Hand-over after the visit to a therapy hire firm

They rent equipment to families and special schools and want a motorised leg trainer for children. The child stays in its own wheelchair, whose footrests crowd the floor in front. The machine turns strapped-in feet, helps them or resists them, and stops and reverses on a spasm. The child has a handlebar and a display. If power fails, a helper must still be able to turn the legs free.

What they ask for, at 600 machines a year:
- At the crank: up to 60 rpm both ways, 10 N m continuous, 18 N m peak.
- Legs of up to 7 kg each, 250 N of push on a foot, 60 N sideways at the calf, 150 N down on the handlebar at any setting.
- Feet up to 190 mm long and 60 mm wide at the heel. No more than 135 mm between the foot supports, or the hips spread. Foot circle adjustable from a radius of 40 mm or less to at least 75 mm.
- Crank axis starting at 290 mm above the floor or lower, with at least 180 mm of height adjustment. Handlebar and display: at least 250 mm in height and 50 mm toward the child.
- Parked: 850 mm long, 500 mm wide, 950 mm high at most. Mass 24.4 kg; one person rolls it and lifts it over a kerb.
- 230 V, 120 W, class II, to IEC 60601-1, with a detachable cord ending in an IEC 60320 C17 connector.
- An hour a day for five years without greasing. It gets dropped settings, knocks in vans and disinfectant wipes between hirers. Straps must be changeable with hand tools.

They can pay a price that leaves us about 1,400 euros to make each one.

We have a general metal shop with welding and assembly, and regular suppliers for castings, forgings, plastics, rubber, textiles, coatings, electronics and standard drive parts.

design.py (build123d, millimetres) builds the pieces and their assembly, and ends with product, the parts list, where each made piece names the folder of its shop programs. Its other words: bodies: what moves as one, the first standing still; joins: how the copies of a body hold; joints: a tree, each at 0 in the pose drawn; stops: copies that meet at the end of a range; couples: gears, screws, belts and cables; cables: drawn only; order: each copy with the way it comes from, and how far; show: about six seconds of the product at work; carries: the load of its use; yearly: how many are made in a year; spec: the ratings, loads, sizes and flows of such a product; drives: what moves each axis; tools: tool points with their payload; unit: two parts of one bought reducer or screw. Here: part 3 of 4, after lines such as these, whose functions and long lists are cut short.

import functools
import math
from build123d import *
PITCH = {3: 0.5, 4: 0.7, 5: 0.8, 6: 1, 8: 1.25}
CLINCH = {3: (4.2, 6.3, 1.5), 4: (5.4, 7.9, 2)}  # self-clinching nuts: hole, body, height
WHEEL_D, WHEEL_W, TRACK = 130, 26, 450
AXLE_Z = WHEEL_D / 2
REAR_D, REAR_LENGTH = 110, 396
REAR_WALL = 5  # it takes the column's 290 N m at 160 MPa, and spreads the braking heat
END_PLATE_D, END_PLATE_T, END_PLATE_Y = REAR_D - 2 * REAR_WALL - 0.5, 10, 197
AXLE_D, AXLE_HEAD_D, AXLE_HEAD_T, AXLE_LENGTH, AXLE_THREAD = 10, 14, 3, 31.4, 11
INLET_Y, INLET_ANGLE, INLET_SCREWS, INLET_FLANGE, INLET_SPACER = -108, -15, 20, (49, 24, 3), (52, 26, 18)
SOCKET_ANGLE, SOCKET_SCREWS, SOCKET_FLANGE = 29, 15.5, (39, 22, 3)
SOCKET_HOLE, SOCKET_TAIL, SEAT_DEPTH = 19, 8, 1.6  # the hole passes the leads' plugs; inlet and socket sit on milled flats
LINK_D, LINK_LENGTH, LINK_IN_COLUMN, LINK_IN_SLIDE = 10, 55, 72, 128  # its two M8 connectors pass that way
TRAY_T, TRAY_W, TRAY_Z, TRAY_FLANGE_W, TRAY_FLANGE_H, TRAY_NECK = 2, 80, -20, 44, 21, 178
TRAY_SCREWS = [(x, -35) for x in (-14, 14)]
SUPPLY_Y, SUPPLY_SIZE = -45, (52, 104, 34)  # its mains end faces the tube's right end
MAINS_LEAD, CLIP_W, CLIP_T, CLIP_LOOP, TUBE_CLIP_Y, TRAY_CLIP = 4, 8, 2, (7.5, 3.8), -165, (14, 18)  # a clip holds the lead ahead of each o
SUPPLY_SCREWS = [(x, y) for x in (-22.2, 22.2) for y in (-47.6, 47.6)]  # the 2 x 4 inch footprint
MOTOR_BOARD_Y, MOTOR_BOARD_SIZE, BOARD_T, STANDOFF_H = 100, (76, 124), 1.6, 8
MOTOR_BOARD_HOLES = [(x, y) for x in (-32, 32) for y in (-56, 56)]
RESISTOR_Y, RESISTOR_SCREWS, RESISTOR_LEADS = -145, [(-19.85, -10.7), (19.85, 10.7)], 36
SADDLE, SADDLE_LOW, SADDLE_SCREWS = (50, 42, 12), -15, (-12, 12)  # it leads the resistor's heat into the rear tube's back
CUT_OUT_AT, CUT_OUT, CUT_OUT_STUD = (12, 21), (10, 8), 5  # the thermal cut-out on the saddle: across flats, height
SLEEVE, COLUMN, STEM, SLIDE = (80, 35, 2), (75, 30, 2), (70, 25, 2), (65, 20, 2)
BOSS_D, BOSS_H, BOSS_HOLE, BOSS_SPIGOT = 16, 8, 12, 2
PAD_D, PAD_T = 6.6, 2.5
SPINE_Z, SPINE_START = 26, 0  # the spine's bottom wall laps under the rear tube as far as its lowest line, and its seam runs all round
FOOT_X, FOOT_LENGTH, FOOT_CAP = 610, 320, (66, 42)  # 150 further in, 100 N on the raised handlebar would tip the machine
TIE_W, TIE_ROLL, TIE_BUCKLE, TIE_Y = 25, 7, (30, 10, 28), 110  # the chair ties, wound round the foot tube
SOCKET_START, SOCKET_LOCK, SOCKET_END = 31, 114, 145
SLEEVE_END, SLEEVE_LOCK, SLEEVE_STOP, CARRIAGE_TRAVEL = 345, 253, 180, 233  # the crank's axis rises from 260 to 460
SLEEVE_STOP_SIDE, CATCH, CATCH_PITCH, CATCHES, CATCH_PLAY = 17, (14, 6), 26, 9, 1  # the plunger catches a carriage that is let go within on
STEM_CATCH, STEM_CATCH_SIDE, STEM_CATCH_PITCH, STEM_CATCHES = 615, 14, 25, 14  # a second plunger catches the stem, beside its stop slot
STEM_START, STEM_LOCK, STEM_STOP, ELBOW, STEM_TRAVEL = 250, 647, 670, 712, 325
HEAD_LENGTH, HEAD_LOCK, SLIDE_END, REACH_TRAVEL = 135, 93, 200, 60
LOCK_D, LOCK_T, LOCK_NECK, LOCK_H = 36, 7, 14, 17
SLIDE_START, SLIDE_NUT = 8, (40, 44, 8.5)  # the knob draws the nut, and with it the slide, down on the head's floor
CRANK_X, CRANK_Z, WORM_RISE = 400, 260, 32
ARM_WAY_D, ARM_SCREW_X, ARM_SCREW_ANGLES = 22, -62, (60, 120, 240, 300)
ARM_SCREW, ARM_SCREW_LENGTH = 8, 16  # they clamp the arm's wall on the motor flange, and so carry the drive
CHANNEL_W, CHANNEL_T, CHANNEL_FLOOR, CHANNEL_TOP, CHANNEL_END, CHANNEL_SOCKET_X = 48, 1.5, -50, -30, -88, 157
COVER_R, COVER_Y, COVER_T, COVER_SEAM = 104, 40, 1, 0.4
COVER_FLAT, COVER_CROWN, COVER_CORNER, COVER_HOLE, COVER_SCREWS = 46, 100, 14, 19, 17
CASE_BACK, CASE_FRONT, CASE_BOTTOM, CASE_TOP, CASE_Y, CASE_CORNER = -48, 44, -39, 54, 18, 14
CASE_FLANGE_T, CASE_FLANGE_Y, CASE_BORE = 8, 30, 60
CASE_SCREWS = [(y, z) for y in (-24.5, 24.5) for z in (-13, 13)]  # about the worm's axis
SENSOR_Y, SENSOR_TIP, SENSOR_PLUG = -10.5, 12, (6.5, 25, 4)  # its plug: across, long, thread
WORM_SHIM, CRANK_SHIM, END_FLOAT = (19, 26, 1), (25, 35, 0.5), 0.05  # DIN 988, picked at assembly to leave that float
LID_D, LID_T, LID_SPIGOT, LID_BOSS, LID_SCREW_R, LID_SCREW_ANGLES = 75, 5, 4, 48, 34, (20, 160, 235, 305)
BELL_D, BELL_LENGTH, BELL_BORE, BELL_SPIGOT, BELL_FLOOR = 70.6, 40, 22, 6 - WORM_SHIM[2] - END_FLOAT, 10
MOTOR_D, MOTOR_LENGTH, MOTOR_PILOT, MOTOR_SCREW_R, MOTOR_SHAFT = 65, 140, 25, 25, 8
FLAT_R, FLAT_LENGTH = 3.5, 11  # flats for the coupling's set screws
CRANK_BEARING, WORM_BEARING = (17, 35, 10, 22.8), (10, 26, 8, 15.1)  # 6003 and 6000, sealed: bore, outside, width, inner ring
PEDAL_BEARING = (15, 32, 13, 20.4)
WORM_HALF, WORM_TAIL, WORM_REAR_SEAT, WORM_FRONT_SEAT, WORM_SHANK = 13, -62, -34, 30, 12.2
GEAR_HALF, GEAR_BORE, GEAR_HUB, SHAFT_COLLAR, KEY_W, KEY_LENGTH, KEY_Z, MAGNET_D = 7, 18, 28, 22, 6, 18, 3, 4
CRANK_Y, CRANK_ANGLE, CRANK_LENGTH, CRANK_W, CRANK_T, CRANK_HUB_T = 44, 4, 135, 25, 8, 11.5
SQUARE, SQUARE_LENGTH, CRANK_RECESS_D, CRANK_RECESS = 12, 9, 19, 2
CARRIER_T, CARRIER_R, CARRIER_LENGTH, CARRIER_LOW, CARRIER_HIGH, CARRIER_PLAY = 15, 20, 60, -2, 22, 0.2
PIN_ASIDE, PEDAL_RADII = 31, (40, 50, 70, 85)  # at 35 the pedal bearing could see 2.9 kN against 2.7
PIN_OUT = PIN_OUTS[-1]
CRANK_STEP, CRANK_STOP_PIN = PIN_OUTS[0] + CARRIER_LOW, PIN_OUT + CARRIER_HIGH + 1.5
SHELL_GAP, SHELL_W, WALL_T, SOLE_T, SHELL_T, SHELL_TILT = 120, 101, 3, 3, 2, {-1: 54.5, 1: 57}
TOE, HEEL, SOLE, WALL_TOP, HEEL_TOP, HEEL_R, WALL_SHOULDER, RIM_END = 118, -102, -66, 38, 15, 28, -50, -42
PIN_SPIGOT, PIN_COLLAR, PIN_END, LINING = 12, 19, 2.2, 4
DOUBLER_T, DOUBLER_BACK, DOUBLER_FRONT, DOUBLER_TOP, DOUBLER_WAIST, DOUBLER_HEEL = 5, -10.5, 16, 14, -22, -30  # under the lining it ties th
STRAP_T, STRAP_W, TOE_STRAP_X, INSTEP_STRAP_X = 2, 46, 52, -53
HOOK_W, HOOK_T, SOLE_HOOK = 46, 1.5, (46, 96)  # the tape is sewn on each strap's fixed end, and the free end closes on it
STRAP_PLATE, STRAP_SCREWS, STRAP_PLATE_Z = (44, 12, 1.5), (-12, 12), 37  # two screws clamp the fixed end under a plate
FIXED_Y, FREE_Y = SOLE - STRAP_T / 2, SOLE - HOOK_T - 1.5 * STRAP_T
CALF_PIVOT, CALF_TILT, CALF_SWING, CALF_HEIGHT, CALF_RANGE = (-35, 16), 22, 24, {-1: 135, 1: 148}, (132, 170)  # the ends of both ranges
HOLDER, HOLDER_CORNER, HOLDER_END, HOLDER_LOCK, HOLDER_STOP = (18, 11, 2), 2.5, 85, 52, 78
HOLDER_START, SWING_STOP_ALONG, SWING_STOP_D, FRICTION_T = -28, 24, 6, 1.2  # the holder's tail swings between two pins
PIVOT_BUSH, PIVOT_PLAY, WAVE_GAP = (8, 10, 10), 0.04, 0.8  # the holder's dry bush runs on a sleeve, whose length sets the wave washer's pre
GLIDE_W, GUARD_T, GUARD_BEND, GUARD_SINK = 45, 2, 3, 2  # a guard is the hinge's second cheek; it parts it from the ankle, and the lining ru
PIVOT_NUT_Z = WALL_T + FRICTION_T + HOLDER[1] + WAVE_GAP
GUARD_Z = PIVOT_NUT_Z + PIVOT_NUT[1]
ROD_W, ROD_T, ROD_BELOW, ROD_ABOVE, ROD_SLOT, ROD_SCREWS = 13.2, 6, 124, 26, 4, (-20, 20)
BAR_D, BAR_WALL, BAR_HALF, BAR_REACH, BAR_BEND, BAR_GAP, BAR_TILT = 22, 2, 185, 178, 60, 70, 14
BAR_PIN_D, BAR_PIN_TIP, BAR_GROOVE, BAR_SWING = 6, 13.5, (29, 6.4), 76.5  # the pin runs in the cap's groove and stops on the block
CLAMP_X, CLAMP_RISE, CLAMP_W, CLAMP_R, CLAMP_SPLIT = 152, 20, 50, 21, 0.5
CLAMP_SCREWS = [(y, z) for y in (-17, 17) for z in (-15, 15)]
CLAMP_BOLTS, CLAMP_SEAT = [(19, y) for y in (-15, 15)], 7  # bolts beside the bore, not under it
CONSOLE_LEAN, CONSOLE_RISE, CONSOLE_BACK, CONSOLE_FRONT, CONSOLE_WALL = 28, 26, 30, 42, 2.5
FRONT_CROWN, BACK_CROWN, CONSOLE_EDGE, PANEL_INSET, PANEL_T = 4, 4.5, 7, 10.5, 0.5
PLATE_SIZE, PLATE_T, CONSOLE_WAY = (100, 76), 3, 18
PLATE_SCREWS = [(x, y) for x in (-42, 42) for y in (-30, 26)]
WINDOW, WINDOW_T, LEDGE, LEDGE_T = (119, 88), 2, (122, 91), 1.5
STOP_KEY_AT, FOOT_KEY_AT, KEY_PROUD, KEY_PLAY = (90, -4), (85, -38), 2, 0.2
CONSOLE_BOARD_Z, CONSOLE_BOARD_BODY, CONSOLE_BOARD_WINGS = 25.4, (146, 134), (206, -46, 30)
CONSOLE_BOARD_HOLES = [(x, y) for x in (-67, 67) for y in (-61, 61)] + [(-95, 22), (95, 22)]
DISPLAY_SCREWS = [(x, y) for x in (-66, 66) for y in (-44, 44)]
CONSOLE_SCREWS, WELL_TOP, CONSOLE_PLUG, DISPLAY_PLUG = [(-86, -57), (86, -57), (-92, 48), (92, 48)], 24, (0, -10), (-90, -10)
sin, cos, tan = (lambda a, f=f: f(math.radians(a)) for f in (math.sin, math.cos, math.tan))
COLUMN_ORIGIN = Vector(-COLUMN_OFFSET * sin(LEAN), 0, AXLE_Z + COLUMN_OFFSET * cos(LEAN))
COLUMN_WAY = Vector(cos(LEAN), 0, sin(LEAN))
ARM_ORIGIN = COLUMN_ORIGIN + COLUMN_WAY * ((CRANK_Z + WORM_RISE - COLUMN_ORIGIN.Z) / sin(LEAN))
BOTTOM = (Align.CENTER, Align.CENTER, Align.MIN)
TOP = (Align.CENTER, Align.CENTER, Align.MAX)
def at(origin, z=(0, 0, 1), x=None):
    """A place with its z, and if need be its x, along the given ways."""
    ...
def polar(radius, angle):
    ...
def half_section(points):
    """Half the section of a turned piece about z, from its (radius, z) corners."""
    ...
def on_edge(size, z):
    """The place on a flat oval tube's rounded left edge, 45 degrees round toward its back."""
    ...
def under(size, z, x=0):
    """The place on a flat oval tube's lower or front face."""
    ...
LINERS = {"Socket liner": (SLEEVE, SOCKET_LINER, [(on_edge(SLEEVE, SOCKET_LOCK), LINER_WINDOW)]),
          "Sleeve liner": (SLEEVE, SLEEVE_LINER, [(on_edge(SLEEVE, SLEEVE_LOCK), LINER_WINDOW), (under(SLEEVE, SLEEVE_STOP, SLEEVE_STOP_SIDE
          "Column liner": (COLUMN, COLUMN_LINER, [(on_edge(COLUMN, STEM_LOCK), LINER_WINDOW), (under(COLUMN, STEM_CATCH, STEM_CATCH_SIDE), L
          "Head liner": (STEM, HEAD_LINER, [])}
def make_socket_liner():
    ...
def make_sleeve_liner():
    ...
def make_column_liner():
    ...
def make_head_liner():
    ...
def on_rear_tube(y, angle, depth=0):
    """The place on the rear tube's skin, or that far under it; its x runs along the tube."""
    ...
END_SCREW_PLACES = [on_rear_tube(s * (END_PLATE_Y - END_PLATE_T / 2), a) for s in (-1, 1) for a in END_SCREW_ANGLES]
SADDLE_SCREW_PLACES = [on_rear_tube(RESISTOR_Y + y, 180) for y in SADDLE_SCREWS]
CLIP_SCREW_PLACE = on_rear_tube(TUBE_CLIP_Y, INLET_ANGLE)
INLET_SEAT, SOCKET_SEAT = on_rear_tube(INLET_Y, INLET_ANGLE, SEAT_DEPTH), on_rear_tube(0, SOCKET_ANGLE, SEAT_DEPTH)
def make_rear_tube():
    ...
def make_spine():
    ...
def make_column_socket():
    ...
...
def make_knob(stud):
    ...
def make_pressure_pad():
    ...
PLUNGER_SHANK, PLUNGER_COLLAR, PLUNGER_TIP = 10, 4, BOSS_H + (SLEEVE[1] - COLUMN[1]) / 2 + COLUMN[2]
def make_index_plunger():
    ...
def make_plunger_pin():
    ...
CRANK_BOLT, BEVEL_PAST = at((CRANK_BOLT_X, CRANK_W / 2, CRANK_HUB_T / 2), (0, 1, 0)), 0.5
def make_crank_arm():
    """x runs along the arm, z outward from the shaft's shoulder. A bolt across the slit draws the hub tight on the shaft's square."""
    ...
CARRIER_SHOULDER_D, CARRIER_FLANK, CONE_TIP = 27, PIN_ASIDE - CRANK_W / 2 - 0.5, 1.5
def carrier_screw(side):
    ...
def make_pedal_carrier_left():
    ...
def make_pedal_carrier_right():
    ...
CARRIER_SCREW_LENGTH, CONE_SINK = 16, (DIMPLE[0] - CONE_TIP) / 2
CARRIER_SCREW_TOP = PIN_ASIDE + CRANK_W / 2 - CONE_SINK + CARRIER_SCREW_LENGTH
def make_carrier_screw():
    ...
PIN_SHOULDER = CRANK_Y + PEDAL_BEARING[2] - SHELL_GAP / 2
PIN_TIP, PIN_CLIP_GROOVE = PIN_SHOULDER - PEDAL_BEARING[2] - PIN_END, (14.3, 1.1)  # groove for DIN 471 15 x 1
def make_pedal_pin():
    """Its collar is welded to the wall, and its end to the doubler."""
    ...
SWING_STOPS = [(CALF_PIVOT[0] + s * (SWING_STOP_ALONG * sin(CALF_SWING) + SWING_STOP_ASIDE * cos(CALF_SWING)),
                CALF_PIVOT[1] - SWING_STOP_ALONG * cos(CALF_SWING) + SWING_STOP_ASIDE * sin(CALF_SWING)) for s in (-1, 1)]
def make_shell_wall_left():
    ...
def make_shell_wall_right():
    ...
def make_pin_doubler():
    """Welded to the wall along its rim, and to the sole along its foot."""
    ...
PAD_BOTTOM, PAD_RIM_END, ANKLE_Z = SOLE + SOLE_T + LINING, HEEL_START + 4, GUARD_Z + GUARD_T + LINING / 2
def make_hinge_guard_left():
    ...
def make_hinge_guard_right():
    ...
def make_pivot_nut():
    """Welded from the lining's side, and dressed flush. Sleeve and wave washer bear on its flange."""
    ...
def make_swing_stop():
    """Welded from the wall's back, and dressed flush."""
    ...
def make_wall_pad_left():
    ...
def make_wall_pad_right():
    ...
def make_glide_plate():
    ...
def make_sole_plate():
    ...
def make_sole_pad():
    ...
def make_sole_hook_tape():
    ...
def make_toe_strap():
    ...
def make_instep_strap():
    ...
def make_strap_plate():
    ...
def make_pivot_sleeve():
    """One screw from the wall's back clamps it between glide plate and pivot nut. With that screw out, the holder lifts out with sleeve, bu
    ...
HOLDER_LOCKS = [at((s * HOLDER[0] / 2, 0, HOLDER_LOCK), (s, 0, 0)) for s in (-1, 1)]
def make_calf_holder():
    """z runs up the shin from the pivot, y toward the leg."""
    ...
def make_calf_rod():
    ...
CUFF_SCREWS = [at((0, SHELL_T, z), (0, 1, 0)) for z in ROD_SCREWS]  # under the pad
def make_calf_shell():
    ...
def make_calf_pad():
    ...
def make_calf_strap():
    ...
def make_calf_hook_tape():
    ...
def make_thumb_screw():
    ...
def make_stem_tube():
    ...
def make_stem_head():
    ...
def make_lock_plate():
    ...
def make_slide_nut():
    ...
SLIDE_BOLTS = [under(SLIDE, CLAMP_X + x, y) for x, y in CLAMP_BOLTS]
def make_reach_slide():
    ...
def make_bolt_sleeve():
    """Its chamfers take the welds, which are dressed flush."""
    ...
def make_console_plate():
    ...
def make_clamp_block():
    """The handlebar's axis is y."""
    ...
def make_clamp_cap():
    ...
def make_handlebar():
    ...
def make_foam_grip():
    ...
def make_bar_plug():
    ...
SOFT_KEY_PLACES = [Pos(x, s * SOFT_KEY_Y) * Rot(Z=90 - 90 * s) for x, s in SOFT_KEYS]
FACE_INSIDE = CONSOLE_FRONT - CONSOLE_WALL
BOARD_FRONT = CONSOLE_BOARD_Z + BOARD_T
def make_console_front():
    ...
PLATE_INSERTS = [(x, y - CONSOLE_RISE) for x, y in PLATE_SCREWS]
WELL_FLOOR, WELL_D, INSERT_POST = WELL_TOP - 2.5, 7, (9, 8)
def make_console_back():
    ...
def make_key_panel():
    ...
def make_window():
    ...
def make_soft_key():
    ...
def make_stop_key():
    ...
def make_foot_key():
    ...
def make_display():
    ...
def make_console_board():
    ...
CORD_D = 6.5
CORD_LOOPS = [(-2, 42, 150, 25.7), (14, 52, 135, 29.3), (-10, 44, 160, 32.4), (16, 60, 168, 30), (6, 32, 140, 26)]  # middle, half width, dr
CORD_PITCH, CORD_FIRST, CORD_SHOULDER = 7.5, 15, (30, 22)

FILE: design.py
def make_mains_cord():
    points = [(33, CORD_FIRST + 3, -105), (47, CORD_FIRST + 2, -62)]
    out, down = CORD_SHOULDER
    for k, (middle, half, drop, top) in enumerate(CORD_LOOPS):
        y = CORD_FIRST - k * CORD_PITCH
        points += [(out, y, top - down), (0, y, top), (-out, y - 1, top - down), (middle - half, y - 2.5, top - 0.62 * drop),
                   (middle, y - 4, top - drop), (middle + half, y - 6, top - 0.62 * drop)]
    points[-3:] = [(-26, y - 4, -50), (-14, y - 4, -120), (-36, y + 4, -178)]
    with BuildLine():
        path = Spline(*points)
    with BuildPart() as cord:
        with BuildSketch(Plane(path @ 0, z_dir=path % 0)):
            Circle(CORD_D / 2)
        sweep(path=Wire([path.trim(k / 30, (k + 1) / 30) for k in range(30)]))
        with Locations(at(path @ 0.002, -(path % 0))):  # the plug, CEE 7/17
            Cone(4.5, 7, 12, align=BOTTOM)
            with Locations(at((0, 0, 26), (1, 0, 0))):
                Cylinder(17, 26)
                with Locations((-9.5, 0, 13), (9.5, 0, 13)):
                    Cylinder(2.4, 19, align=BOTTOM)
        with Locations(at(path @ 0.999, path % 1)):  # the connector, IEC 60320 C17
            Cone(4.5, 7.5, 18, align=BOTTOM)
        with BuildSketch(Plane(path @ 1 + (path % 1) * 14, z_dir=path % 1)):
            RectangleRounded(23, 20, 5)
        extrude(amount=46)
    return cord.part


# ---------------------------------------------------------------- standard parts
HEADS = {"ISO4762": {4: (7, 4, 3), 5: (8.5, 5, 4), 6: (10, 6, 5)}, "ISO7380": {3: (5.7, 1.65, 2), 4: (7.6, 2.2, 2.5), 5: (9.5, 2.75, 3), 6: (10.5, 3.3, 4), 8: (14, 4.4, 5)},
         "ISO10642": {3: (6.72, 1.86, 2), 4: (8.96, 2.48, 2.5)}, "ISO4026": {4: (4, 0, 2), 6: (6, 0, 3), 8: (8, 0, 4)}}  # head diameter, height, key


def make_screw(standard, size, length):
    across, high, key = HEADS[standard][size]
    tip = [(0, -length), (0.4 * size, -length), (size / 2, 0.1 * size - length)]
    head = {"ISO4762": [(size / 2, 0), (across / 2, 0), (across / 2, 0.9 * high), (0.45 * across, high), (0, high)],
            "ISO7380": [(size / 2, 0), (across / 2, 0), (across / 2, 0.15 * high), (0.44 * across, 0.5 * high), (0.33 * across, 0.82 * high), (0.24 * across, high), (0, high)],
            "ISO10642": [(size / 2, -high), (across / 2, 0), (0, 0)], "ISO4026": [(size / 2, 0), (0, 0)]}[standard]
    with BuildPart() as screw:
        revolve(half_section(tip + head), Axis.Z)
        with BuildSketch(Plane.XY.offset(head[-1][1])):
            RegularPolygon(key / 2, 6, major_radius=False)
        extrude(amount=-0.6 * key, mode=Mode.SUBTRACT)
    return screw.part


def make_tapping_screw(length):
    with BuildPart() as screw:
        revolve(half_section([(0, -length), (0.3, -length), (1.45, 2.3 - length), (1.45, 0), (2.75, 0), (2.75, 1.4), (1.8, 2.4), (0, 2.4)]), Axis.Z)
        with Locations((0, 0, 2.4)):
            Box(2.8, 0.6, 2.4, mode=Mode.SUBTRACT)
            Box(0.6, 2.8, 2.4, mode=Mode.SUBTRACT)
    return screw.part


def make_ring(bore, outside, length):
    """Washers, standoffs, inserts and bearing rings; with no bore, pins, studs and magnets."""
    with BuildPart() as ring:
        Cylinder(outside / 2, length, align=BOTTOM)
        if bore:
            Hole(bore / 2)
    return ring.part


def make_inner_ring(bearing):
    bore, _, width, outside = bearing
    with BuildPart() as ring:
        add(make_ring(bore, outside, width))
        with Locations((0, 0, width / 2)):
            Torus(outside / 2 + 0.25, 1.03, mode=Mode.SUBTRACT)
    return ring.part


def make_outer_ring(bearing):
    _, outside, width, inner = bearing
    with BuildPart() as ring:
        add(make_ring(inner + 0.5, outside, width))
        with Locations((0, 0, width / 2)):
            Torus(inner / 2 + 0.25, 1)
    return ring.part


def make_insert():
    with BuildPart() as insert:
        Cylinder(5 / 2, INSERT_POST[1], align=TOP)
        Hole(4 / 2)
    return insert.part


def make_clinch_nut(size):
    shank, body, height = CLINCH[size]
    with BuildPart() as nut:
        Cylinder(body / 2, height, align=BOTTOM)
        Cylinder(shank / 2, 0.9, align=TOP)
        Hole(size / 2)
    return nut.part


def make_nut(size, across, height, collar=0):
    with BuildPart() as nut:
        with BuildSketch():
            RegularPolygon(across / 2, 6, major_radius=False)
        extrude(amount=height)
        Cylinder(0.45 * across, height + collar, align=BOTTOM)
        Hole(size / 2)
    return nut.part


def make_circlip():
    groove, lugs = PIN_CLIP_GROOVE[0], [polar(8.9, a) for a in (-20, 20)]
    with BuildPart() as clip:
        with BuildSketch():
            with Locations((-0.5, 0)):
                Circle(groove / 2 + 1.7)
            with Locations(*lugs):
                Circle(1.9)
                Circle(1.7 / 2, mode=Mode.SUBTRACT)
            Circle(groove / 2, mode=Mode.SUBTRACT)
            Rectangle(groove, 2.6, align=(Align.MIN, Align.CENTER), mode=Mode.SUBTRACT)
        extrude(amount=1)
    return clip.part


def make_spring_pin():
    with BuildPart() as pin:
        add(make_ring(1.8, 3.06, 10))
        Box(2, 0.4, 10, align=(Align.MIN, Align.CENTER, Align.MIN), mode=Mode.SUBTRACT)
    return pin.part


# ---------------------------------------------------------------- places, as the machine stands
SIDES = (-1, 1)  # left, right
ACROSS, UP, FORWARD = Vector(0, 1, 0), Vector(0, 0, 1), Vector(1, 0, 0)
REAR = Pos(0, 0, AXLE_Z)
TRAY = REAR * Pos(Z=TRAY_Z)
MOTOR_BOARD = TRAY * Pos(0, MOTOR_BOARD_Y, STANDOFF_H - TRAY_T)
END_PLATES = [REAR * at((0, s * TRAY_HALF, 0), (0, s, 0), (-s, 0, 0)) for s in SIDES]
WHEELS = [REAR * at((0, s * (TRACK / 2 - WHEEL_W), 0), (0, s, 0)) for s in SIDES]
INLET, LOWER_SOCKET = REAR * INLET_SEAT * Pos(Z=INLET_SPACER[2]), REAR * SOCKET_SEAT
RESISTOR = REAR * at((REAR_WALL + SADDLE[2] - REAR_D / 2, RESISTOR_Y, 0), FORWARD, ACROSS)
HEAT_SENSOR = RESISTOR * Pos(*RESISTOR_SCREWS[0], 2)
THERMAL_CUT_OUT = RESISTOR * Pos(*CUT_OUT_AT)
CLIPS = [REAR * CLIP_SCREW_PLACE * at((0, 0, math.sqrt((REAR_D / 2 - REAR_WALL) ** 2 - (CLIP_W / 2) ** 2) - REAR_D / 2), -UP, -FORWARD), TRAY * Pos(*TRAY_CLIP)]
SPINE_PLACE = at((0, 0, SPINE_Z), FORWARD, ACROSS)
FOOT_PLACE = SPINE_PLACE * Pos(Z=FOOT_X)
MAST = at(COLUMN_ORIGIN, COLUMN_WAY, ACROSS)
HEAD = at(COLUMN_ORIGIN + COLUMN_WAY * ELBOW, FORWARD, ACROSS)
BOSSES = [MAST * on_edge(SLEEVE, SOCKET_LOCK), MAST * on_edge(SLEEVE, SLEEVE_LOCK), MAST * under(SLEEVE, SLEEVE_STOP),
          MAST * on_edge(COLUMN, STEM_LOCK), MAST * under(COLUMN, STEM_CATCH, STEM_CATCH_SIDE)]
PADS = [MAST * on_edge(COLUMN, SLEEVE_LOCK), MAST * on_edge(STEM, STEM_LOCK)]
PLUNGER, STEM_PLUNGER, REACH_LOCK, CARRIAGE_STOP = BOSSES[2] * Pos(Z=BOSS_H), BOSSES[4] * Pos(Z=BOSS_H), HEAD * under(STEM, HEAD_LOCK), MAST * under(SLEEVE, SLEEVE_STOP, SLEEVE_STOP_SIDE)
STOP_WASHER = (4.3, 9, 0.8)  # under the carriage's stop screw, it keeps the tip off the stem
LINKS = [MAST * Pos(Z=LINK_IN_COLUMN), HEAD * Pos(0, SLIDE[2] + (LINK_D - SLIDE[1]) / 2, LINK_IN_SLIDE)]
CORD, CORD_WAY = Pos((PADS[1] * Pos(Z=PAD_T + KNOB_CENTRE)).position), Vector(0, -cos(50), sin(50))
ARM = Pos(ARM_ORIGIN)
UPPER_SOCKET = ARM * at((ARM_WAY_X, 0, CHANNEL_FLOOR), -UP, ACROSS)
DRIVE = Pos(CRANK_X, 0, CRANK_Z)
WORM = DRIVE * at((0, 0, WORM_RISE), FORWARD, ACROSS)

BELL, COUPLING = WORM * Pos(Z=CASE_BACK), WORM * Pos(Z=COUPLING_Z)
MOTOR = BELL * Pos(Z=-BELL_LENGTH)
LIDS = [DRIVE * at((0, s * CASE_Y, 0), (0, s, 0), (-s, 0, 0)) for s in SIDES]
SENSOR = DRIVE * at((0, SENSOR_Y, -SENSOR_TIP), -UP)
CRANK_WAY, CRANK_ASIDE = Vector(sin(CRANK_ANGLE), 0, cos(CRANK_ANGLE)), Vector(cos(CRANK_ANGLE), 0, -sin(CRANK_ANGLE))
SHAFT = DRIVE * at((0, 0, 0), ACROSS, CRANK_WAY)
CRANKS = [DRIVE * at((0, s * CRANK_Y, 0), (0, s, 0), CRANK_WAY * -s) for s in SIDES]
PINS = {s: DRIVE.position + (CRANK_ASIDE * PIN_ASIDE - CRANK_WAY * PIN_OUT) * s for s in SIDES}
CARRIERS = [at(PINS[s] + ACROSS * (s * CRANK_Y), -ACROSS, CRANK_ASIDE * -s) for s in SIDES]
CARRIER_SCREWS = [place * carrier_screw(s) * Pos(Z=CARRIER_SCREW_TOP - CARRIER_LENGTH) for s, place in zip(SIDES, CARRIERS)]
CRANK_BOLTS = [place * CRANK_BOLT for place in CRANKS]
PEDAL_BEARINGS = [at(place.position, ACROSS * s) for s, place in zip(SIDES, CARRIERS)]
SHELLS = {s: at(PINS[s] + ACROSS * (s * SHELL_GAP / 2), ACROSS, (-cos(SHELL_TILT[s]), 0, sin(SHELL_TILT[s]))) for s in SIDES}
CLAMP = Pos((HEAD * Pos(0, SLIDE[1] / 2 + CLAMP_RISE, CLAMP_X)).position)
BAR = CLAMP * Rot(Y=BAR_TILT)
PLATE = at((HEAD * Pos(Z=SLIDE_END)).position, (cos(CONSOLE_LEAN), 0, sin(CONSOLE_LEAN)), ACROSS)
CONSOLE = PLATE * Pos(0, CONSOLE_RISE, PLATE_T + CONSOLE_BACK)
SHIN, SHIN_FRONT = Vector(sin(CALF_TILT), cos(CALF_TILT)), Vector(cos(CALF_TILT), -sin(CALF_TILT))
HOLDER_MIDDLE = WALL_T + FRICTION_T + HOLDER[1] / 2


def on_shell(side, origin, x=(1, 0, 0), y=None, z=(0, 0, 1)):
    """A place on a foot shell, given as for the right one, by its x and its y or z."""
    mirrored = lambda v: Vector(Vector(v).X, Vector(v).Y, side * Vector(v).Z)
    return SHELLS[side] * at(mirrored(origin), mirrored(z) if y is None else mirrored(x).cross(mirrored(y)), mirrored(x))


def on_shin(side, along, out, **ways):
    """A place on a calf guide, up the shin from its pivot and out from the shell's skin."""
    return on_shell(side, Vector(*CALF_PIVOT, out) + SHIN * along, **ways)


HOLDERS = {s: on_shin(s, 0, HOLDER_MIDDLE, x=SHIN_FRONT * -s, y=UP) for s in SIDES}
RODS = {s: on_shin(s, CALF_HEIGHT[s], HOLDER_MIDDLE + ROD_T / 2, x=SHIN, z=-UP) for s in SIDES}
CUFFS = [on_shin(s, CALF_HEIGHT[s], HOLDER_MIDDLE + ROD_T / 2, x=SHIN_FRONT, y=UP) for s in SIDES]
# The plates of the toe, instep and calf strap, left and then right; z points away from the webbing.
STRAP_PLATES = [place for s, shell in zip(SIDES, CUFFS) for place in (
    *[on_shell(s, (x, SOLE - STRAP_T, STRAP_PLATE_Z), z=-ACROSS) for x in (TOE_STRAP_X, INSTEP_STRAP_X)], shell * at((0, -ROD_T - STRAP_T, 0), -ACROSS, UP))]

if __name__ == "__main__":
    button = functools.cache(lambda size, length: make_screw("ISO7380", size, length))
    cap = functools.cache(lambda size, length: make_screw("ISO4762", size, length))
    sunk = functools.cache(lambda size, length: make_screw("ISO10642", size, length))
    grub = functools.cache(lambda size, length: make_screw("ISO4026", size, length))
    copies = lambda piece, places: [place * piece for place in places]
    assembly = Compound(children=[
        REAR * make_rear_tube(),  # Rear tube-1
        SPINE_PLACE * make_spine(),  # Spine-1
        MAST * make_column_socket(),  # Column socket-1
        *copies(make_screw_boss(), BOSSES[:3]),  # Screw boss
        BOSSES[0] * Pos(Z=BOSS_H - 0.5) * grub(8, 10),  # Lock screw-1
        REAR * on_rear_tube(0, 90) * make_grommet(REAR_WALL),  # Base grommet-1
        PLATE * Pos(Z=PLATE_T) * make_grommet(PLATE_T),  # Grommet-1
        *copies(make_link_connector(), LINKS),  # Link connector
        MAST * make_socket_liner(),  # Socket liner-1
        MAST * make_sleeve_liner(),  # Sleeve liner-1
        MAST * make_column_liner(),  # Column liner-1
        HEAD * make_head_liner(),  # Head liner-1
        *copies(make_end_plate(), END_PLATES),  # End plate
        *copies(button(4, 12), [REAR * place for place in END_SCREW_PLACES]),  # End plate screw
        *copies(make_wheel_axle(), END_PLATES),  # Wheel axle
        *copies(make_ring(10.5, 20, 2), [place * Pos(Z=END_PLATE_T) for place in END_PLATES]),  # Wheel washer
        *copies(make_wheel(), WHEELS),  # Wheel
        *copies(make_ring(5.3, 15, 1.2), [place * Pos(Z=AXLE_LENGTH) for place in END_PLATES]),  # Axle washer
        *copies(button(5, 10), [place * Pos(Z=AXLE_LENGTH + 1.2) for place in END_PLATES]),  # Axle screw
        *copies(make_hub_cap(), [place * Pos(Z=WHEEL_W) for place in WHEELS]),  # Hub cap
        TRAY * make_supply_tray(),  # Supply tray-1
        *copies(make_clinch_nut(4), [TRAY * place * at((0, 0, -TRAY_T), -UP) for place in TRAY_ENDS]),  # Tray nut
        *copies(sunk(4, 14), [place * Pos(x, y, END_PLATE_T) for place in END_PLATES for x, y in TRAY_SCREWS]),  # Tray screw
        TRAY * Pos(0, SUPPLY_Y) * make_power_supply(),  # Power supply-1
        *copies(button(3, 6), [TRAY * at((x, y, -TRAY_T), -UP) for x, y in SUPPLY_HOLES]),  # Supply screw
        *copies(make_ring(3, STANDOFF_D, STANDOFF_H), [TRAY * Pos(x, y, -TRAY_T) for x, y in STANDOFF_HOLES]),  # Standoff
        MOTOR_BOARD * make_motor_board(),  # Motor board-1
        *copies(button(3, 6), [MOTOR_BOARD * Pos(x, y, BOARD_T) for x, y in MOTOR_BOARD_HOLES]),  # Motor board screw
        RESISTOR * make_resistor_saddle(),  # Resistor saddle-1
        *copies(button(4, 12), [REAR * place for place in SADDLE_SCREW_PLACES]),  # Saddle screw
        RESISTOR * make_brake_resistor(),  # Brake resistor-1
        HEAT_SENSOR * make_heat_sensor(),  # Heat sensor-1
        *copies(button(3, 8), [HEAT_SENSOR * Pos(Z=LUG_T), RESISTOR * Pos(*RESISTOR_SCREWS[1], 2)]),  # Resistor screw
        THERMAL_CUT_OUT * make_thermal_cut_out(),  # Thermal cut-out-1
        *copies(make_cable_clip(), CLIPS),  # Cable clip
        *copies(button(3, 6), [place * Pos(Z=CLIP_T) for place in CLIPS]),  # Clip screw
        REAR * INLET_SEAT * make_inlet_spacer(),  # Inlet spacer-1
        INLET * make_mains_inlet(),  # Mains inlet-1
        *copies(button(3, 25), [INLET * Pos(s * INLET_SCREWS, 0, INLET_FLANGE[2]) for s in SIDES]),  # Inlet screw
        *copies(make_panel_socket(), [LOWER_SOCKET, UPPER_SOCKET]),  # Panel socket
        *copies(make_cable_plug(), [LOWER_SOCKET, UPPER_SOCKET]),  # Cable plug
        *copies(make_plug_boot(), [place * Pos(Z=PLUG_HOOD[2]) for place in (LOWER_SOCKET, UPPER_SOCKET)]),  # Plug boot
        *copies(button(3, 6), [place * Pos(s * SOCKET_SCREWS, 0, SOCKET_FLANGE[2]) for place in (LOWER_SOCKET, UPPER_SOCKET) for s in SIDES]),  # Socket screw
        UPPER_SOCKET * Pos(Z=DRIVE_PLUG[2] - SOCKET_TAIL) * make_drive_plug(),  # Drive plug-1
        MAST * make_column(),  # Column-1
        *copies(make_screw_boss(), BOSSES[3:]),  # Column boss
        *copies(button(4, 5), [MAST * under(COLUMN, STEM_STOP), CARRIAGE_STOP * Pos(Z=STOP_WASHER[2])]),  # Stop screw
        CARRIAGE_STOP * make_ring(*STOP_WASHER),  # Stop washer-1
        *copies(make_pressure_pad(), PADS),  # Pressure pad
        *copies(make_knob(KNOB_STUD), [place * Pos(Z=PAD_T) for place in PADS]),  # Knob
        CORD * make_mains_cord(),  # Mains cord-1
        FOOT_PLACE * Rot(Y=90) * make_foot_tube(),  # Foot tube-1
        *copies(make_foot_cap(), [FOOT_PLACE * Rot(Y=90 * s) * Pos(Z=FOOT_LENGTH / 2) for s in SIDES]),  # Foot cap
        *copies(make_chair_tie(), [FOOT_PLACE * Rot(Y=90) * Pos(Z=s * TIE_Y) for s in SIDES]),  # Chair tie
        MAST * make_sleeve(),  # Sleeve-1
        *copies(make_index_plunger(), [PLUNGER, STEM_PLUNGER]),  # Index plunger
        *copies(make_plunger_pin(), [PLUNGER, STEM_PLUNGER]),  # Plunger pin
        ARM * make_arm(),  # Arm-1
        ARM * Pos(ARM_WAY_X) * make_arm_grommet(),  # Arm grommet-1
        ARM * make_cable_channel(),  # Cable channel-1
        *copies(make_clinch_nut(3), [UPPER_SOCKET * at((s * SOCKET_SCREWS, 0, -CHANNEL_T), -UP) for s in SIDES]),  # Socket nut
        DRIVE * make_gear_housing(),  # Gear housing-1
        DRIVE * Pos(Z=CASE_TOP) * button(6, 8),  # Filler screw-1
        BELL * make_motor_flange(),  # Motor flange-1
        *copies(cap(5, 20), [BELL * Pos(x, y, CASE_FLANGE_T) for x, y in CASE_SCREWS]),  # Housing screw
        *copies(button(ARM_SCREW, ARM_SCREW_LENGTH), [DRIVE * Pos(ARM_SCREW_X, 0, WORM_RISE) * place for place in ARM_SCREW_PLACES]),  # Arm screw
        MOTOR * make_motor_stator(),  # Motor stator-1
        MOTOR * make_motor_rotor(),  # Motor rotor-1
        *copies(cap(5, 20), [MOTOR * Pos(x, y, BELL_FLOOR) for x, y in MOTOR_SCREWS]),  # Motor screw
        COUPLING * make_coupling(),  # Coupling-1
        *copies(grub(4, 6), [COUPLING * place * Pos(Z=6) for place in COUPLING_TAPS]),  # Coupling screw
        WORM * make_worm(),  # Worm-1
        WORM * Pos(Z=WORM_REAR_SEAT - WORM_BEARING[2] - WORM_SHIM[2]) * make_ring(*WORM_SHIM),  # Worm shim-1
        *copies(make_inner_ring(WORM_BEARING), [WORM * Pos(Z=z) for z in (WORM_REAR_SEAT - WORM_BEARING[2], WORM_FRONT_SEAT)]),  # Worm bearing inner
        *copies(make_outer_ring(WORM_BEARING), [WORM * Pos(Z=z) for z in (WORM_REAR_SEAT - WORM_BEARING[2], WORM_FRONT_SEAT)]),  # Worm bearing outer
        SHAFT * make_crankshaft(),  # Crankshaft-1
        SHAFT * at((KEY_FLOOR, 0, KEY_Z), FORWARD, UP) * make_shaft_key(),  # Shaft key-1
        SHAFT * make_worm_wheel(),  # Worm wheel-1
        SHAFT * MAGNET_PLACE * Pos(Z=-MAGNET_POCKET[1]) * make_ring(0, MAGNET_D, 2),  # Index magnet-1
        SENSOR * make_index_sensor(),  # Index sensor-1
        SENSOR * Pos(Z=-CASE_BOTTOM - SENSOR_TIP) * make_nut(5, 8, 2.5),  # Sensor nut-1
        SENSOR * Pos(Z=SENSOR_LENGTH) * make_sensor_plug(),  # Sensor plug-1
        *copies(make_bearing_lid(), LIDS),  # Bearing lid
        *copies(make_ring(*CRANK_SHIM), [place * Pos(Z=CRANK_BEARING[2] - LID_SPIGOT) for place in LIDS]),  # Crank shim
        *copies(make_inner_ring(CRANK_BEARING), [place * Pos(Z=-LID_SPIGOT) for place in LIDS]),  # Crank bearing inner
        *copies(make_outer_ring(CRANK_BEARING), [place * Pos(Z=-LID_SPIGOT) for place in LIDS]),  # Crank bearing outer
        *copies(cap(4, 12), [place * Pos(x, y, LID_T) for place in LIDS for x, y in LID_SCREWS]),  # Lid screw
        DRIVE * at((0, -COVER_Y, 0), ACROSS, FORWARD) * make_cover_left(),  # Cover left-1
        DRIVE * at((0, COVER_Y, 0), -ACROSS, FORWARD) * make_cover_right(),  # Cover right-1
        *copies(button(4, 8), [place * Pos(s * COVER_SCREWS, 0, LID_TOP + COVER_T) for place in LIDS for s in SIDES]),  # Cover screw
        *copies(make_crank_arm(), CRANKS),  # Crank arm
        *copies(make_ring(6.4, 18, 1.6), [place * Pos(Z=CRANK_HUB_T - CRANK_RECESS) for place in CRANKS]),  # Crank washer
        *copies(button(6, 12), [place * Pos(Z=CRANK_HUB_T - CRANK_RECESS + 1.6) for place in CRANKS]),  # Crank screw
        *copies(cap(6, 35), CRANK_BOLTS),  # Pinch bolt
        *copies(make_nut(6, 10, 5.2, 1.8), [place * at((0, 0, -CRANK_W), -UP) for place in CRANK_BOLTS]),  # Pinch nut
        *copies(make_spring_pin(), [place * Pos(CRANK_STOP_PIN, 0, CRANK_HUB_T - 10) for place in CRANKS]),  # Crank stop pin
        CARRIERS[0] * make_pedal_carrier_left(),  # Pedal carrier left-1
        CARRIERS[1] * make_pedal_carrier_right(),  # Pedal carrier right-1
        *copies(make_carrier_screw(), CARRIER_SCREWS),  # Carrier screw
        *copies(make_inner_ring(PEDAL_BEARING), PEDAL_BEARINGS),  # Pedal bearing inner
        *copies(make_outer_ring(PEDAL_BEARING), PEDAL_BEARINGS),  # Pedal bearing outer
        *copies(make_pedal_pin(), [on_shell(s, (0, 0, 0)) for s in SIDES]),  # Pedal pin
        *copies(make_circlip(), [on_shell(s, (0, 0, PIN_SHOULDER - PEDAL_BEARING[2] - PIN_CLIP_GROOVE[1])) for s in SIDES]),  # Pedal clip
        SHELLS[-1] * make_shell_wall_left(),  # Shell wall left-1
        SHELLS[1] * make_shell_wall_right(),  # Shell wall right-1
        *copies(make_pin_doubler(), [on_shell(s, (0, 0, WALL_T + DOUBLER_T * (s < 0)), y=ACROSS) for s in SIDES]),  # Pin doubler
        *copies(make_sole_plate(), [on_shell(s, (0, SOLE + SOLE_T / 2, 0), y=UP) for s in SIDES]),  # Sole plate
        *copies(make_sole_pad(), [on_shell(s, (0, PAD_BOTTOM - LINING / 2, 0), y=UP) for s in SIDES]),  # Sole pad
        SHELLS[-1] * make_wall_pad_left(),  # Wall pad left-1
        SHELLS[1] * make_wall_pad_right(),  # Wall pad right-1
        *copies(make_toe_strap(), [on_shell(s, (TOE_STRAP_X, 0, 0), x=UP, y=ACROSS) for s in SIDES]),  # Toe strap
        *copies(make_instep_strap(), [on_shell(s, (INSTEP_STRAP_X, 0, 0), x=UP, y=ACROSS) for s in SIDES]),  # Instep strap
        *copies(make_sole_hook_tape(), [on_shell(s, (x, (FIXED_Y + FREE_Y) / 2, sum(SOLE_HOOK) / 2), x=UP, y=ACROSS) for s in SIDES for x in (TOE_STRAP_X, INSTEP_STRAP_X)]),  # Sole hook tape
        *copies(make_strap_plate(), STRAP_PLATES),  # Strap plate
        *copies(button(4, 6), [place * Pos(x, 0, STRAP_PLATE[2]) for place in STRAP_PLATES for x in STRAP_SCREWS]),  # Strap screw
        *copies(make_swing_stop(), [on_shell(s, (x, y, 0)) for s in SIDES for x, y in SWING_STOPS]),  # Swing stop
        SHELLS[-1] * make_hinge_guard_left(),  # Hinge guard left-1
        SHELLS[1] * make_hinge_guard_right(),  # Hinge guard right-1
        *copies(sunk(3, 6), [on_shell(s, (x, y, GUARD_Z + GUARD_T)) for s in SIDES for x, y in SWING_STOPS]),  # Guard screw
        *copies(make_glide_plate(), [on_shin(s, 0, WALL_T + FRICTION_T * (s < 0), y=ACROSS) for s in SIDES]),  # Glide plate
        *copies(make_calf_holder(), HOLDERS.values()),  # Calf holder
        *copies(make_ring(PIVOT_BUSH[0], PIVOT_BUSH[1] + 0.04, PIVOT_BUSH[2]), [on_shin(s, 0, HOLDER_MIDDLE - PIVOT_BUSH[2] / 2) for s in SIDES]),  # Pivot bush
        *copies(make_pivot_sleeve(), [on_shin(s, 0, WALL_T + FRICTION_T) for s in SIDES]),  # Pivot sleeve
        *copies(make_ring(8.4, 16, 0.5), [on_shin(s, 0, PIVOT_NUT_Z - WAVE_GAP) for s in SIDES]),  # Wave washer
        *copies(make_pivot_nut(), [on_shin(s, 0, PIVOT_NUT_Z) for s in SIDES]),  # Pivot nut
        *copies(sunk(4, 20), [on_shin(s, 0, 0, z=-UP) for s in SIDES]),  # Pivot screw
        *copies(make_nut(4, 7, 3.2), [HOLDERS[s] * place for s, place in zip(SIDES, HOLDER_LOCKS)]),  # Holder nut
        *copies(make_thumb_screw(), [HOLDERS[s] * at((s * ROD_W / 2, 0, HOLDER_LOCK), (s, 0, 0)) for s in SIDES]),  # Thumb screw
        *copies(button(3, 5), [place * under(HOLDER, HOLDER_STOP) for place in HOLDERS.values()]),  # Rod stop screw
        *copies(make_calf_rod(), RODS.values()),  # Calf rod
        *copies(sunk(3, 8), [place * screw for place in CUFFS for screw in CUFF_SCREWS]),  # Cuff screw
        *copies(make_calf_shell(), CUFFS),  # Calf shell
        *copies(make_calf_pad(), CUFFS),  # Calf pad
        *copies(make_calf_hook_tape(), CUFFS),  # Calf hook tape
        *copies(make_calf_strap(), CUFFS),  # Calf strap
        MAST * make_stem_tube(),  # Stem tube-1
        HEAD * make_stem_head(),  # Stem head-1
        REACH_LOCK * make_lock_plate(),  # Lock plate-1
        REACH_LOCK * Pos(Z=LOCK_H - REACH_STUD) * make_knob(REACH_STUD),  # Reach knob-1
        HEAD * under(SLIDE, HEAD_LOCK) * Pos(Z=-SLIDE[2] - SLIDE_NUT[2]) * make_slide_nut(),  # Slide nut-1
        HEAD * make_reach_slide(),  # Reach slide-1
        *copies(make_bolt_sleeve(), [HEAD * place for place in SLIDE_BOLTS]),  # Bolt sleeve
        PLATE * make_console_plate(),  # Console plate-1
        CLAMP * make_clamp_block(),  # Clamp block-1
        *copies(cap(6, 30), [HEAD * place for place in SLIDE_BOLTS]),  # Clamp bolt
        CLAMP * make_clamp_cap(),  # Clamp cap-1
        *copies(cap(5, 16), [CLAMP * at((-CLAMP_SEAT, y, z), -FORWARD) for y, z in CLAMP_SCREWS]),  # Clamp screw
        BAR * make_handlebar(),  # Handlebar-1
        BAR * at((-BAR_PIN_TIP, 0, 0), FORWARD) * make_ring(0, BAR_PIN_D, 24),  # Handlebar pin-1
        *copies(make_foam_grip(), [BAR * Rot(X=180), BAR]),  # Foam grip
        *copies(make_bar_plug(), [BAR * at((BAR_REACH, s * BAR_GAP, 0), (0, -s, 0)) for s in SIDES]),  # Bar plug
        CONSOLE * make_console_back(),  # Console back-1
        *copies(make_insert(), [CONSOLE * at((x, y, -CONSOLE_BACK), -UP) for x, y in PLATE_INSERTS]),  # Console insert
        *copies(button(4, 10), [PLATE * at((x, y, 0), -UP) for x, y in PLATE_SCREWS]),  # Console plate screw
        CONSOLE * make_console_front(),  # Console front-1
        *copies(make_tapping_screw(13), [CONSOLE * at((x, y, WELL_FLOOR), -UP) for x, y in CONSOLE_SCREWS]),  # Console screw
        CONSOLE * Pos(Z=CONSOLE_FRONT - PANEL_T) * make_key_panel(),  # Key panel-1
        CONSOLE * Pos(Z=CONSOLE_FRONT - PANEL_T - WINDOW_T) * make_window(),  # Window-1
        *copies(make_soft_key(), [CONSOLE * Pos(Z=FACE_INSIDE) * place for place in SOFT_KEY_PLACES]),  # Soft key
        CONSOLE * Pos(*STOP_KEY_AT, FACE_INSIDE) * make_stop_key(),  # Stop key-1
        CONSOLE * Pos(*FOOT_KEY_AT, FACE_INSIDE) * make_foot_key(),  # Foot key-1
        CONSOLE * Pos(Z=BOARD_FRONT) * make_display(),  # Display-1
        CONSOLE * Pos(Z=CONSOLE_BOARD_Z) * make_console_board(),  # Console board-1
        *copies(button(3, 6), [CONSOLE * at((x, y, CONSOLE_BOARD_Z), -UP) for x, y in DISPLAY_SCREWS]),  # Display screw
        *copies(make_tapping_screw(9.5), [CONSOLE * at((x, y, CONSOLE_BOARD_Z), -UP) for x, y in CONSOLE_BOARD_HOLES]),  # Console board screw
    ])

# ---------------------------------------------------------------- product
def each(name, *numbers):
    """Copies 1 to n of a piece, or those that are named."""
    return [f"{name}-{k}" for k in (numbers if len(numbers) > 1 else range(1, numbers[0] + 1))]


def put(names, way=None, travel=30, **words):
    """A step of assembly; way is a direction, or a place that the copies come to along its z."""
    step = {"put": [names] if isinstance(names, str) else names, **words}
    return step if way is None else {**step, "from": list(Plane(way).z_dir if isinstance(way, Location) else way), "travel": travel}


def one_by_one(name, places, first=1, travel=20):
    return [put(f"{name}-{first + k}", place, travel) for k, place in enumerate(places)]


def rings(name, k):
    return [f"{name} inner-{k}", f"{name} outer-{k}"]


def cable(diameter, finish, *runs):
    """A cable through the points of one or more (body, place, points)."""
    spots = [(body, (place * Pos(point)).position) for body, place, points in runs for point in points]
    ways = [(spots[min(k + 1, len(spots) - 1)][1] - spots[max(k - 1, 0)][1]).normalized() for k in range(len(spots))]
    return {"d": diameter, "finish": finish, "through": [[body, list(point), list(way)] for (body, point), way in zip(spots, ways)]}


def coil(start, end, radius, count, side=ACROSS):
    """Points along a coiled cable, four to a turn."""
    axis = Plane(start, side, Vector(end) - Vector(start))
    length = (Vector(end) - Vector(start)).length
    return [axis.from_local_coords((*polar(radius, 90 * k), length * k / (4 * count))) for k in range(4 * count + 1)]


def thread(male, size, start, end, pitch=None):
    return {"male": male, "d": size, "pitch": pitch or PITCH[size], "from": start, "to": end}


WHITE, BLUE, CHROME, GREY = "#ece8e2 paint", "#1f4c86 paint", "chrome", "#b9b5b2 plastic"
STEEL, STRONG, SHEET, ALUMINIUM, LIGHT_SHEET = "mild steel S235", "structural steel S355", "steel DC01", "aluminium 6061-T6", "aluminium 5052-H32"
MADE = {
    "Rear tube": (STRONG, WHITE), "Spine": (STRONG, WHITE), "Column socket": (STRONG, WHITE), "Screw boss": (STEEL, WHITE), "End plate": (STEEL, "zinc steel"),
    "Wheel axle": ("free-cutting steel 11SMnPb30", "zinc steel"), "Supply tray": ("galvanised steel DX51D", "zinc steel"), "Motor board": ("FR4", "green plastic"),
    "Column": (STRONG, CHROME), "Pressure pad": ("brass C360", "brass"), "Foot tube": (STRONG, WHITE),
    "Sleeve": (STRONG, WHITE), "Arm": (STEEL, WHITE), "Cable channel": (SHEET, WHITE), "Gear housing": (ALUMINIUM, "aluminium"), "Motor flange": (ALUMINIUM, "aluminium"),
    "Bearing lid": (ALUMINIUM, "aluminium"), "Crankshaft": ("steel C45", "blackened steel"),
    "Cover left": (SHEET, BLUE), "Cover right": (SHEET, BLUE), "Crank arm": ("steel C45", "blackened steel"),
    "Pedal carrier left": (STEEL, "blackened steel"), "Pedal carrier right": (STEEL, "blackened steel"),
    "Pedal pin": (STRONG, "steel"), "Shell wall left": (STRONG, BLUE), "Shell wall right": (STRONG, BLUE), "Sole plate": (STRONG, BLUE),
    "Sole pad": ("foam", "#262626 foam"), "Wall pad left": ("foam", "#262626 foam"), "Wall pad right": ("foam", "#262626 foam"),
    "Toe strap": ("fabric", "black fabric"), "Instep strap": ("fabric", "black fabric"), "Calf strap": ("fabric", "black fabric"),
    "Calf holder": (STEEL, "blackened steel"), "Calf rod": (STEEL, "blackened steel"), "Calf shell": (LIGHT_SHEET, BLUE), "Calf pad": ("foam", "#262626 foam"),
    "Stem tube": (STRONG, CHROME), "Stem head": (STRONG, CHROME), "Lock plate": (STEEL, CHROME), "Reach slide": (STRONG, CHROME), "Console plate": (STEEL, CHROME),
    "Clamp block": (ALUMINIUM, "polished aluminium"), "Clamp cap": (ALUMINIUM, "polished aluminium"), "Handlebar": (STEEL, CHROME),
    "Console back": ("PC-ABS", "#1f4c86 plastic"), "Console front": ("PC-ABS", "#1f4c86 plastic"), "Key panel": ("PET", "#ececec plastic"), "Window": ("acrylic", "clear"),
    "Soft key": ("silicone", "#2a4ea0 plastic"), "Stop key": ("silicone", "#e02a26 plastic"), "Foot key": ("silicone", "#2a4ea0 plastic"), "Console board": ("FR4", "green plastic"),
    "Bolt sleeve": (STEEL, CHROME), "Glide plate": (STRONG, "blackened steel"), "Swing stop": (STEEL, BLUE), "Slide nut": (STEEL, "zinc steel"),
    "Hinge guard left": (STEEL, "blackened steel"), "Hinge guard right": (STEEL, "blackened steel"), "Pivot nut": (STEEL, "blackened steel"),
    "Resistor saddle": (ALUMINIUM, "aluminium"), "Inlet spacer": ("phenolic laminate", "black plastic"),
    "Pin doubler": (STRONG, BLUE), "Pivot sleeve": ("stainless steel 303", "stainless steel"), "Strap plate": (STEEL, "blackened steel"),
    **{name: ("PET", "black plastic") for name in LINERS},
}
STANDARD = {
    "Saddle screw": "ISO7380 M4x12", "End plate screw": "ISO7380 M4x12", "Inlet screw": "ISO7380 M3x25", "Wheel washer": "ISO7089 M10", "Axle screw": "ISO7380 M5x10",
    "Tray screw": "ISO10642 M4x14", "Supply screw": "ISO7380 M3x6", "Standoff": "STANDOFF M3x8", "Motor board screw": "ISO7380 M3x6", "Resistor screw": "ISO7380 M3x8",
    "Socket screw": "ISO7380 M3x6", "Stop screw": "ISO7380 M4x5", "Housing screw": "ISO4762 M5x20", "Arm screw": f"ISO7380 M{ARM_SCREW}x{ARM_SCREW_LENGTH}", "Motor screw": "ISO4762 M5x20",
    "Coupling screw": "ISO4026 M4x6", "Handlebar pin": "ISO2338 6x24", "Tray nut": "CLINCH M4", "Socket nut": "CLINCH M3",
    "Worm bearing inner": "BEARING 6000", "Worm bearing outer": "BEARING 6000", "Crank bearing inner": "BEARING 6003", "Crank bearing outer": "BEARING 6003",
    "Filler screw": "ISO7380 M6x8", "Guard screw": "ISO10642 M3x6", "Index magnet": "MAGNET 4x2", "Sensor nut": "ISO4035 M5x0.5", "Lid screw": "ISO4762 M4x12",
    "Pinch bolt": "ISO4762 M6x35", "Pivot screw": "ISO10642 M4x20", "Strap screw": "ISO7380 M4x6", "Stop washer": "ISO7089 M4",
    "Wave washer": "DIN137 M8", "Rod stop screw": "ISO7380 M3x5", "Clip screw": "ISO7380 M3x6",
    "Cuff screw": "ISO10642 M3x8", "Clamp screw": "ISO4762 M5x16", "Console insert": "INSERT M4x8", "Console plate screw": "ISO7380 M4x10",
    "Console screw": "TAPPING 2.9x13", "Display screw": "ISO7380 M3x6", "Console board screw": "TAPPING 2.9x9.5",
}
MOTOR_NAME = "planetary gear motor 6.25 : 1, output 480 rpm 1.7 Nm, rare-earth permanent-magnet DC 24 V 90 W, with incremental encoder"
WORM_SET = "worm reducer set 8 : 1, centre distance 32, module 1.5, ground four-start worm and throated CuSn12 wheel, 20 Nm, with 40 g of polyglycol gear grease"
PEDAL_BEARING_NAME = "double-row angular contact ball bearing 3002-2RS, 15 x 32 x 13"
PLUG_NAME = "rectangular cable plug, 7-pole, keyed, 10 A, with boot"
PLUNGER_NAME = "spring-loaded index plunger M8, pin 5, stroke 5"
BOUGHT = {
    "Lock screw": {"bought": "ISO4026 M8x10", "finish": "zinc steel"},
    "Clamp bolt": {"bought": "ISO4762 M6x30", "finish": "zinc steel"},
    "Holder nut": {"bought": "ISO4032 M4", "finish": "blackened steel"},
    "Crank screw": {"bought": "ISO7380 M6x12", "finish": "zinc steel"},
    "Pinch nut": {"bought": "ISO7040 M6", "finish": "blackened steel"},
    "Carrier screw": {"bought": "set screw with cone point ISO 4027 M6 x 16, with a locking patch", "finish": "blackened steel", "material": "steel",
                      "threads": [thread(True, 6, [0, 0, 0], [0, 0, 3 - CONE_TIP / 2 - CARRIER_SCREW_LENGTH])]},
    "Grommet": {"bought": "slit rubber grommet, hole 12, wall 3, bore 4", "finish": "black rubber", "material": "rubber"},
    "Base grommet": {"bought": "slit rubber grommet, hole 12, wall 5, bore 4", "finish": "black rubber", "material": "rubber"},
    "Link connector": {"bought": "in-line cable connector M8, 5-pole, keyed, plug and socket", "finish": "black plastic", "material": "TPU", "grams": 12},
    "Drive plug": {"bought": "cable plug, 7-pole, keyed, 10 A", "finish": GREY, "material": "PA6", "grams": 4},
    **{f"{place} hook tape": {"bought": f"sew-on hook tape {HOOK_W} wide, cut to length", "finish": "black fabric", "material": "fabric"} for place in ("Sole", "Calf")},
    "Pivot bush": {"bought": "wrapped plain bush ISO 3547 8 x 10 x 10, PTFE-lined, runs dry", "finish": "bronze", "material": "phosphor bronze"},
    "Cable clip": {"bought": "nylon P-clip for a 4 mm cable, hole M3", "finish": "white plastic", "material": "PA6"},
    "Thermal cut-out": {"bought": "screw-in bimetal thermal cut-out M4, normally closed, opens at 70 deg C and holds itself open until the supply is off, 24 V DC 6 A",
                        "finish": "aluminium", "material": "aluminium", "grams": 4, "threads": [thread(True, 4, [0, 0, 0], [0, 0, -CUT_OUT_STUD])]},
    "Sensor plug": {"bought": "circular cable socket M5, 3-pole, keyed, with coupling nut", "finish": "black plastic", "material": "TPU", "grams": 2,
                    "threads": [thread(False, 5, [0, 0, -SENSOR_PLUG[2]], [0, 0, 0], 0.5)]},
    "Worm": {"bought": WORM_SET, "finish": "steel", "material": "steel", "grams": 90},
    "Worm wheel": {"bought": WORM_SET, "finish": "bronze", "material": "phosphor bronze", "grams": 260},
    "Worm shim": {"bought": "shim washer DIN 988 19 x 26 x 1", "finish": "steel", "material": "steel"},
    "Crank shim": {"bought": "shim washer DIN 988 25 x 35 x 0.5", "finish": "steel", "material": "steel"},
    "Pedal bearing inner": {"bought": PEDAL_BEARING_NAME, "finish": "steel", "material": "steel", "grams": 16},
    "Pedal bearing outer": {"bought": PEDAL_BEARING_NAME, "finish": "steel", "material": "steel", "grams": 30},
    "Heat sensor": {"bought": "NTC thermistor 10 k in a ring lug M3", "finish": "steel", "material": "copper"},
    "Arm grommet": {"bought": "rubber grommet, hole 22, wall 2, bore 18", "finish": "black rubber", "material": "rubber"},
    "Cover screw": {"bought": "ISO7380 M4x8", "finish": "blackened steel"},
    "Wheel": {"bought": "transport wheel 130 x 26, plain bore 10", "finish": "#232427 plastic", "material": "PA6", "grams": 230},
    "Hub cap": {"bought": "hub cap 19", "finish": "#232427 plastic", "material": "PP", "grams": 1},
    "Axle washer": {"bought": "washer ISO 7093 M5", "finish": "zinc steel", "material": "steel"},
    "Crank washer": {"bought": "washer ISO 7093 M6", "finish": "blackened steel", "material": "steel"},
    "Power supply": {"bought": "enclosed medical power supply 2 x 4 inch, class II, 100-240 V to 24 V 120 W, with a fuse T1.6 A in each input lead", "finish": "black plastic", "material": "PC V0", "grams": 330,
                     "threads": [thread(False, 3, [x, y, 0], [x, y, 6]) for x, y in SUPPLY_SCREWS]},
    "Brake resistor": {"bought": "aluminium-housed resistor 10 ohm 50 W", "finish": "gold", "material": "aluminium", "grams": 32},
    "Mains inlet": {"bought": "screw-on appliance inlet IEC 60320 C18, 250 V, with insulating boot", "finish": "black plastic", "material": "PA6 V0", "grams": 22},
    "Panel socket": {"bought": "rectangular panel socket, 7-pole, keyed, 10 A", "finish": GREY, "material": "PA6", "grams": 12},
    "Cable plug": {"bought": PLUG_NAME, "finish": GREY, "material": "PA6", "grams": 20},
    "Plug boot": {"bought": PLUG_NAME, "finish": "black rubber", "material": "TPE"},
    "Knob": {"bought": "knob screw 52, M8 x 18", "finish": "black plastic", "material": "bakelite", "grams": 78, "threads": [thread(True, 8, [0, 0, KNOB_STUD], [0, 0, 0])]},
    "Reach knob": {"bought": "knob screw 52, M8 x 30", "finish": "black plastic", "material": "bakelite", "grams": 82, "threads": [thread(True, 8, [0, 0, REACH_STUD], [0, 0, 0])]},
    "Index plunger": {"bought": PLUNGER_NAME, "finish": "zinc steel", "material": "steel", "threads": [thread(True, 8, [0, 0, 0], [0, 0, -PLUNGER_SHANK])]},
    "Plunger pin": {"bought": PLUNGER_NAME, "finish": "black plastic", "material": "steel", "grams": 8},
    "Thumb screw": {"bought": "knurled thumb screw M4 x 10", "finish": "blackened steel", "material": "steel", "threads": [thread(True, 4, [0, 0, 10], [0, 0, 0])]},
    "Mains cord": {"bought": "mains cord 2 x 0.75, 2.5 m, CEE 7/17 plug to IEC 60320 C17", "finish": "black rubber", "material": "PVC", "grams": 190},
    "Foot cap": {"bought": "end cap for flat oval tube 60 x 30", "finish": "#232427 rubber", "material": "TPE", "grams": 22},
    "Chair tie": {"bought": "polyester lashing strap 25 wide, 1 m, with cam buckle, 1 kN", "finish": "black fabric", "material": "fabric", "grams": 60},
    "Motor stator": {"bought": MOTOR_NAME, "finish": "blackened steel", "material": "steel", "grams": 1930, "threads": [thread(False, 5, [x, y, 0], [x, y, -12]) for x, y in MOTOR_SCREWS]},
    "Motor rotor": {"bought": MOTOR_NAME, "finish": "steel", "material": "steel", "grams": 220},
    "Coupling": {"bought": "jaw coupling 20 x 25 for set screws, bores 8, 5 Nm", "finish": "aluminium", "material": "aluminium", "grams": 18,
                 "threads": [thread(False, 4, *[list((place * Pos(Z=r - FLAT_R)).position) for r in (COUPLING_D / 2, MOTOR_SHAFT / 2)]) for place in COUPLING_TAPS]},
    "Pedal clip": {"bought": "circlip DIN 471 15 x 1", "finish": "blackened steel", "material": "spring steel", "flexible": True},
    "Crank stop pin": {"bought": "slotted spring pin ISO 8752 3 x 10", "finish": "blackened steel", "material": "spring steel"},
    "Shaft key": {"bought": "parallel key DIN 6885 A 6 x 6 x 18", "finish": "steel", "material": "steel"},
    "Index sensor": {"bought": "Hall sensor M5 x 0.5, 5 V, with an M5 connector in its end", "finish": "stainless steel", "material": "stainless steel 304", "grams": 6,
                     "threads": [thread(True, 5, [0, 0, SENSOR_LENGTH], [0, 0, 0], 0.5)]},
    "Foam grip": {"bought": "foam grip tube 22 x 31", "finish": "#1c1c1c rubber", "material": "foam", "grams": 35},
    "Bar plug": {"bought": "end plug for tube 22 x 2", "finish": "black rubber", "material": "TPE", "grams": 5},
    "Display": {"bought": "TFT display module 5.7 inch with controller, 5 V 2 W", "finish": "#20262c plastic", "material": "glass", "grams": 190,
                "threads": [thread(False, 3, [x, y, 0], [x, y, 6]) for x, y in DISPLAY_SCREWS]},
}
PIECES = {**{name: {"folder": name.lower().replace(" ", "_"), "material": material, "finish": finish, **({"flexible": True} if name in LINERS else {})}
             for name, (material, finish) in MADE.items()},
          "Column boss": {"folder": "screw_boss", "material": STEEL, "finish": CHROME}, **{name: {"bought": size} for name, size in STANDARD.items()}, **BOUGHT}
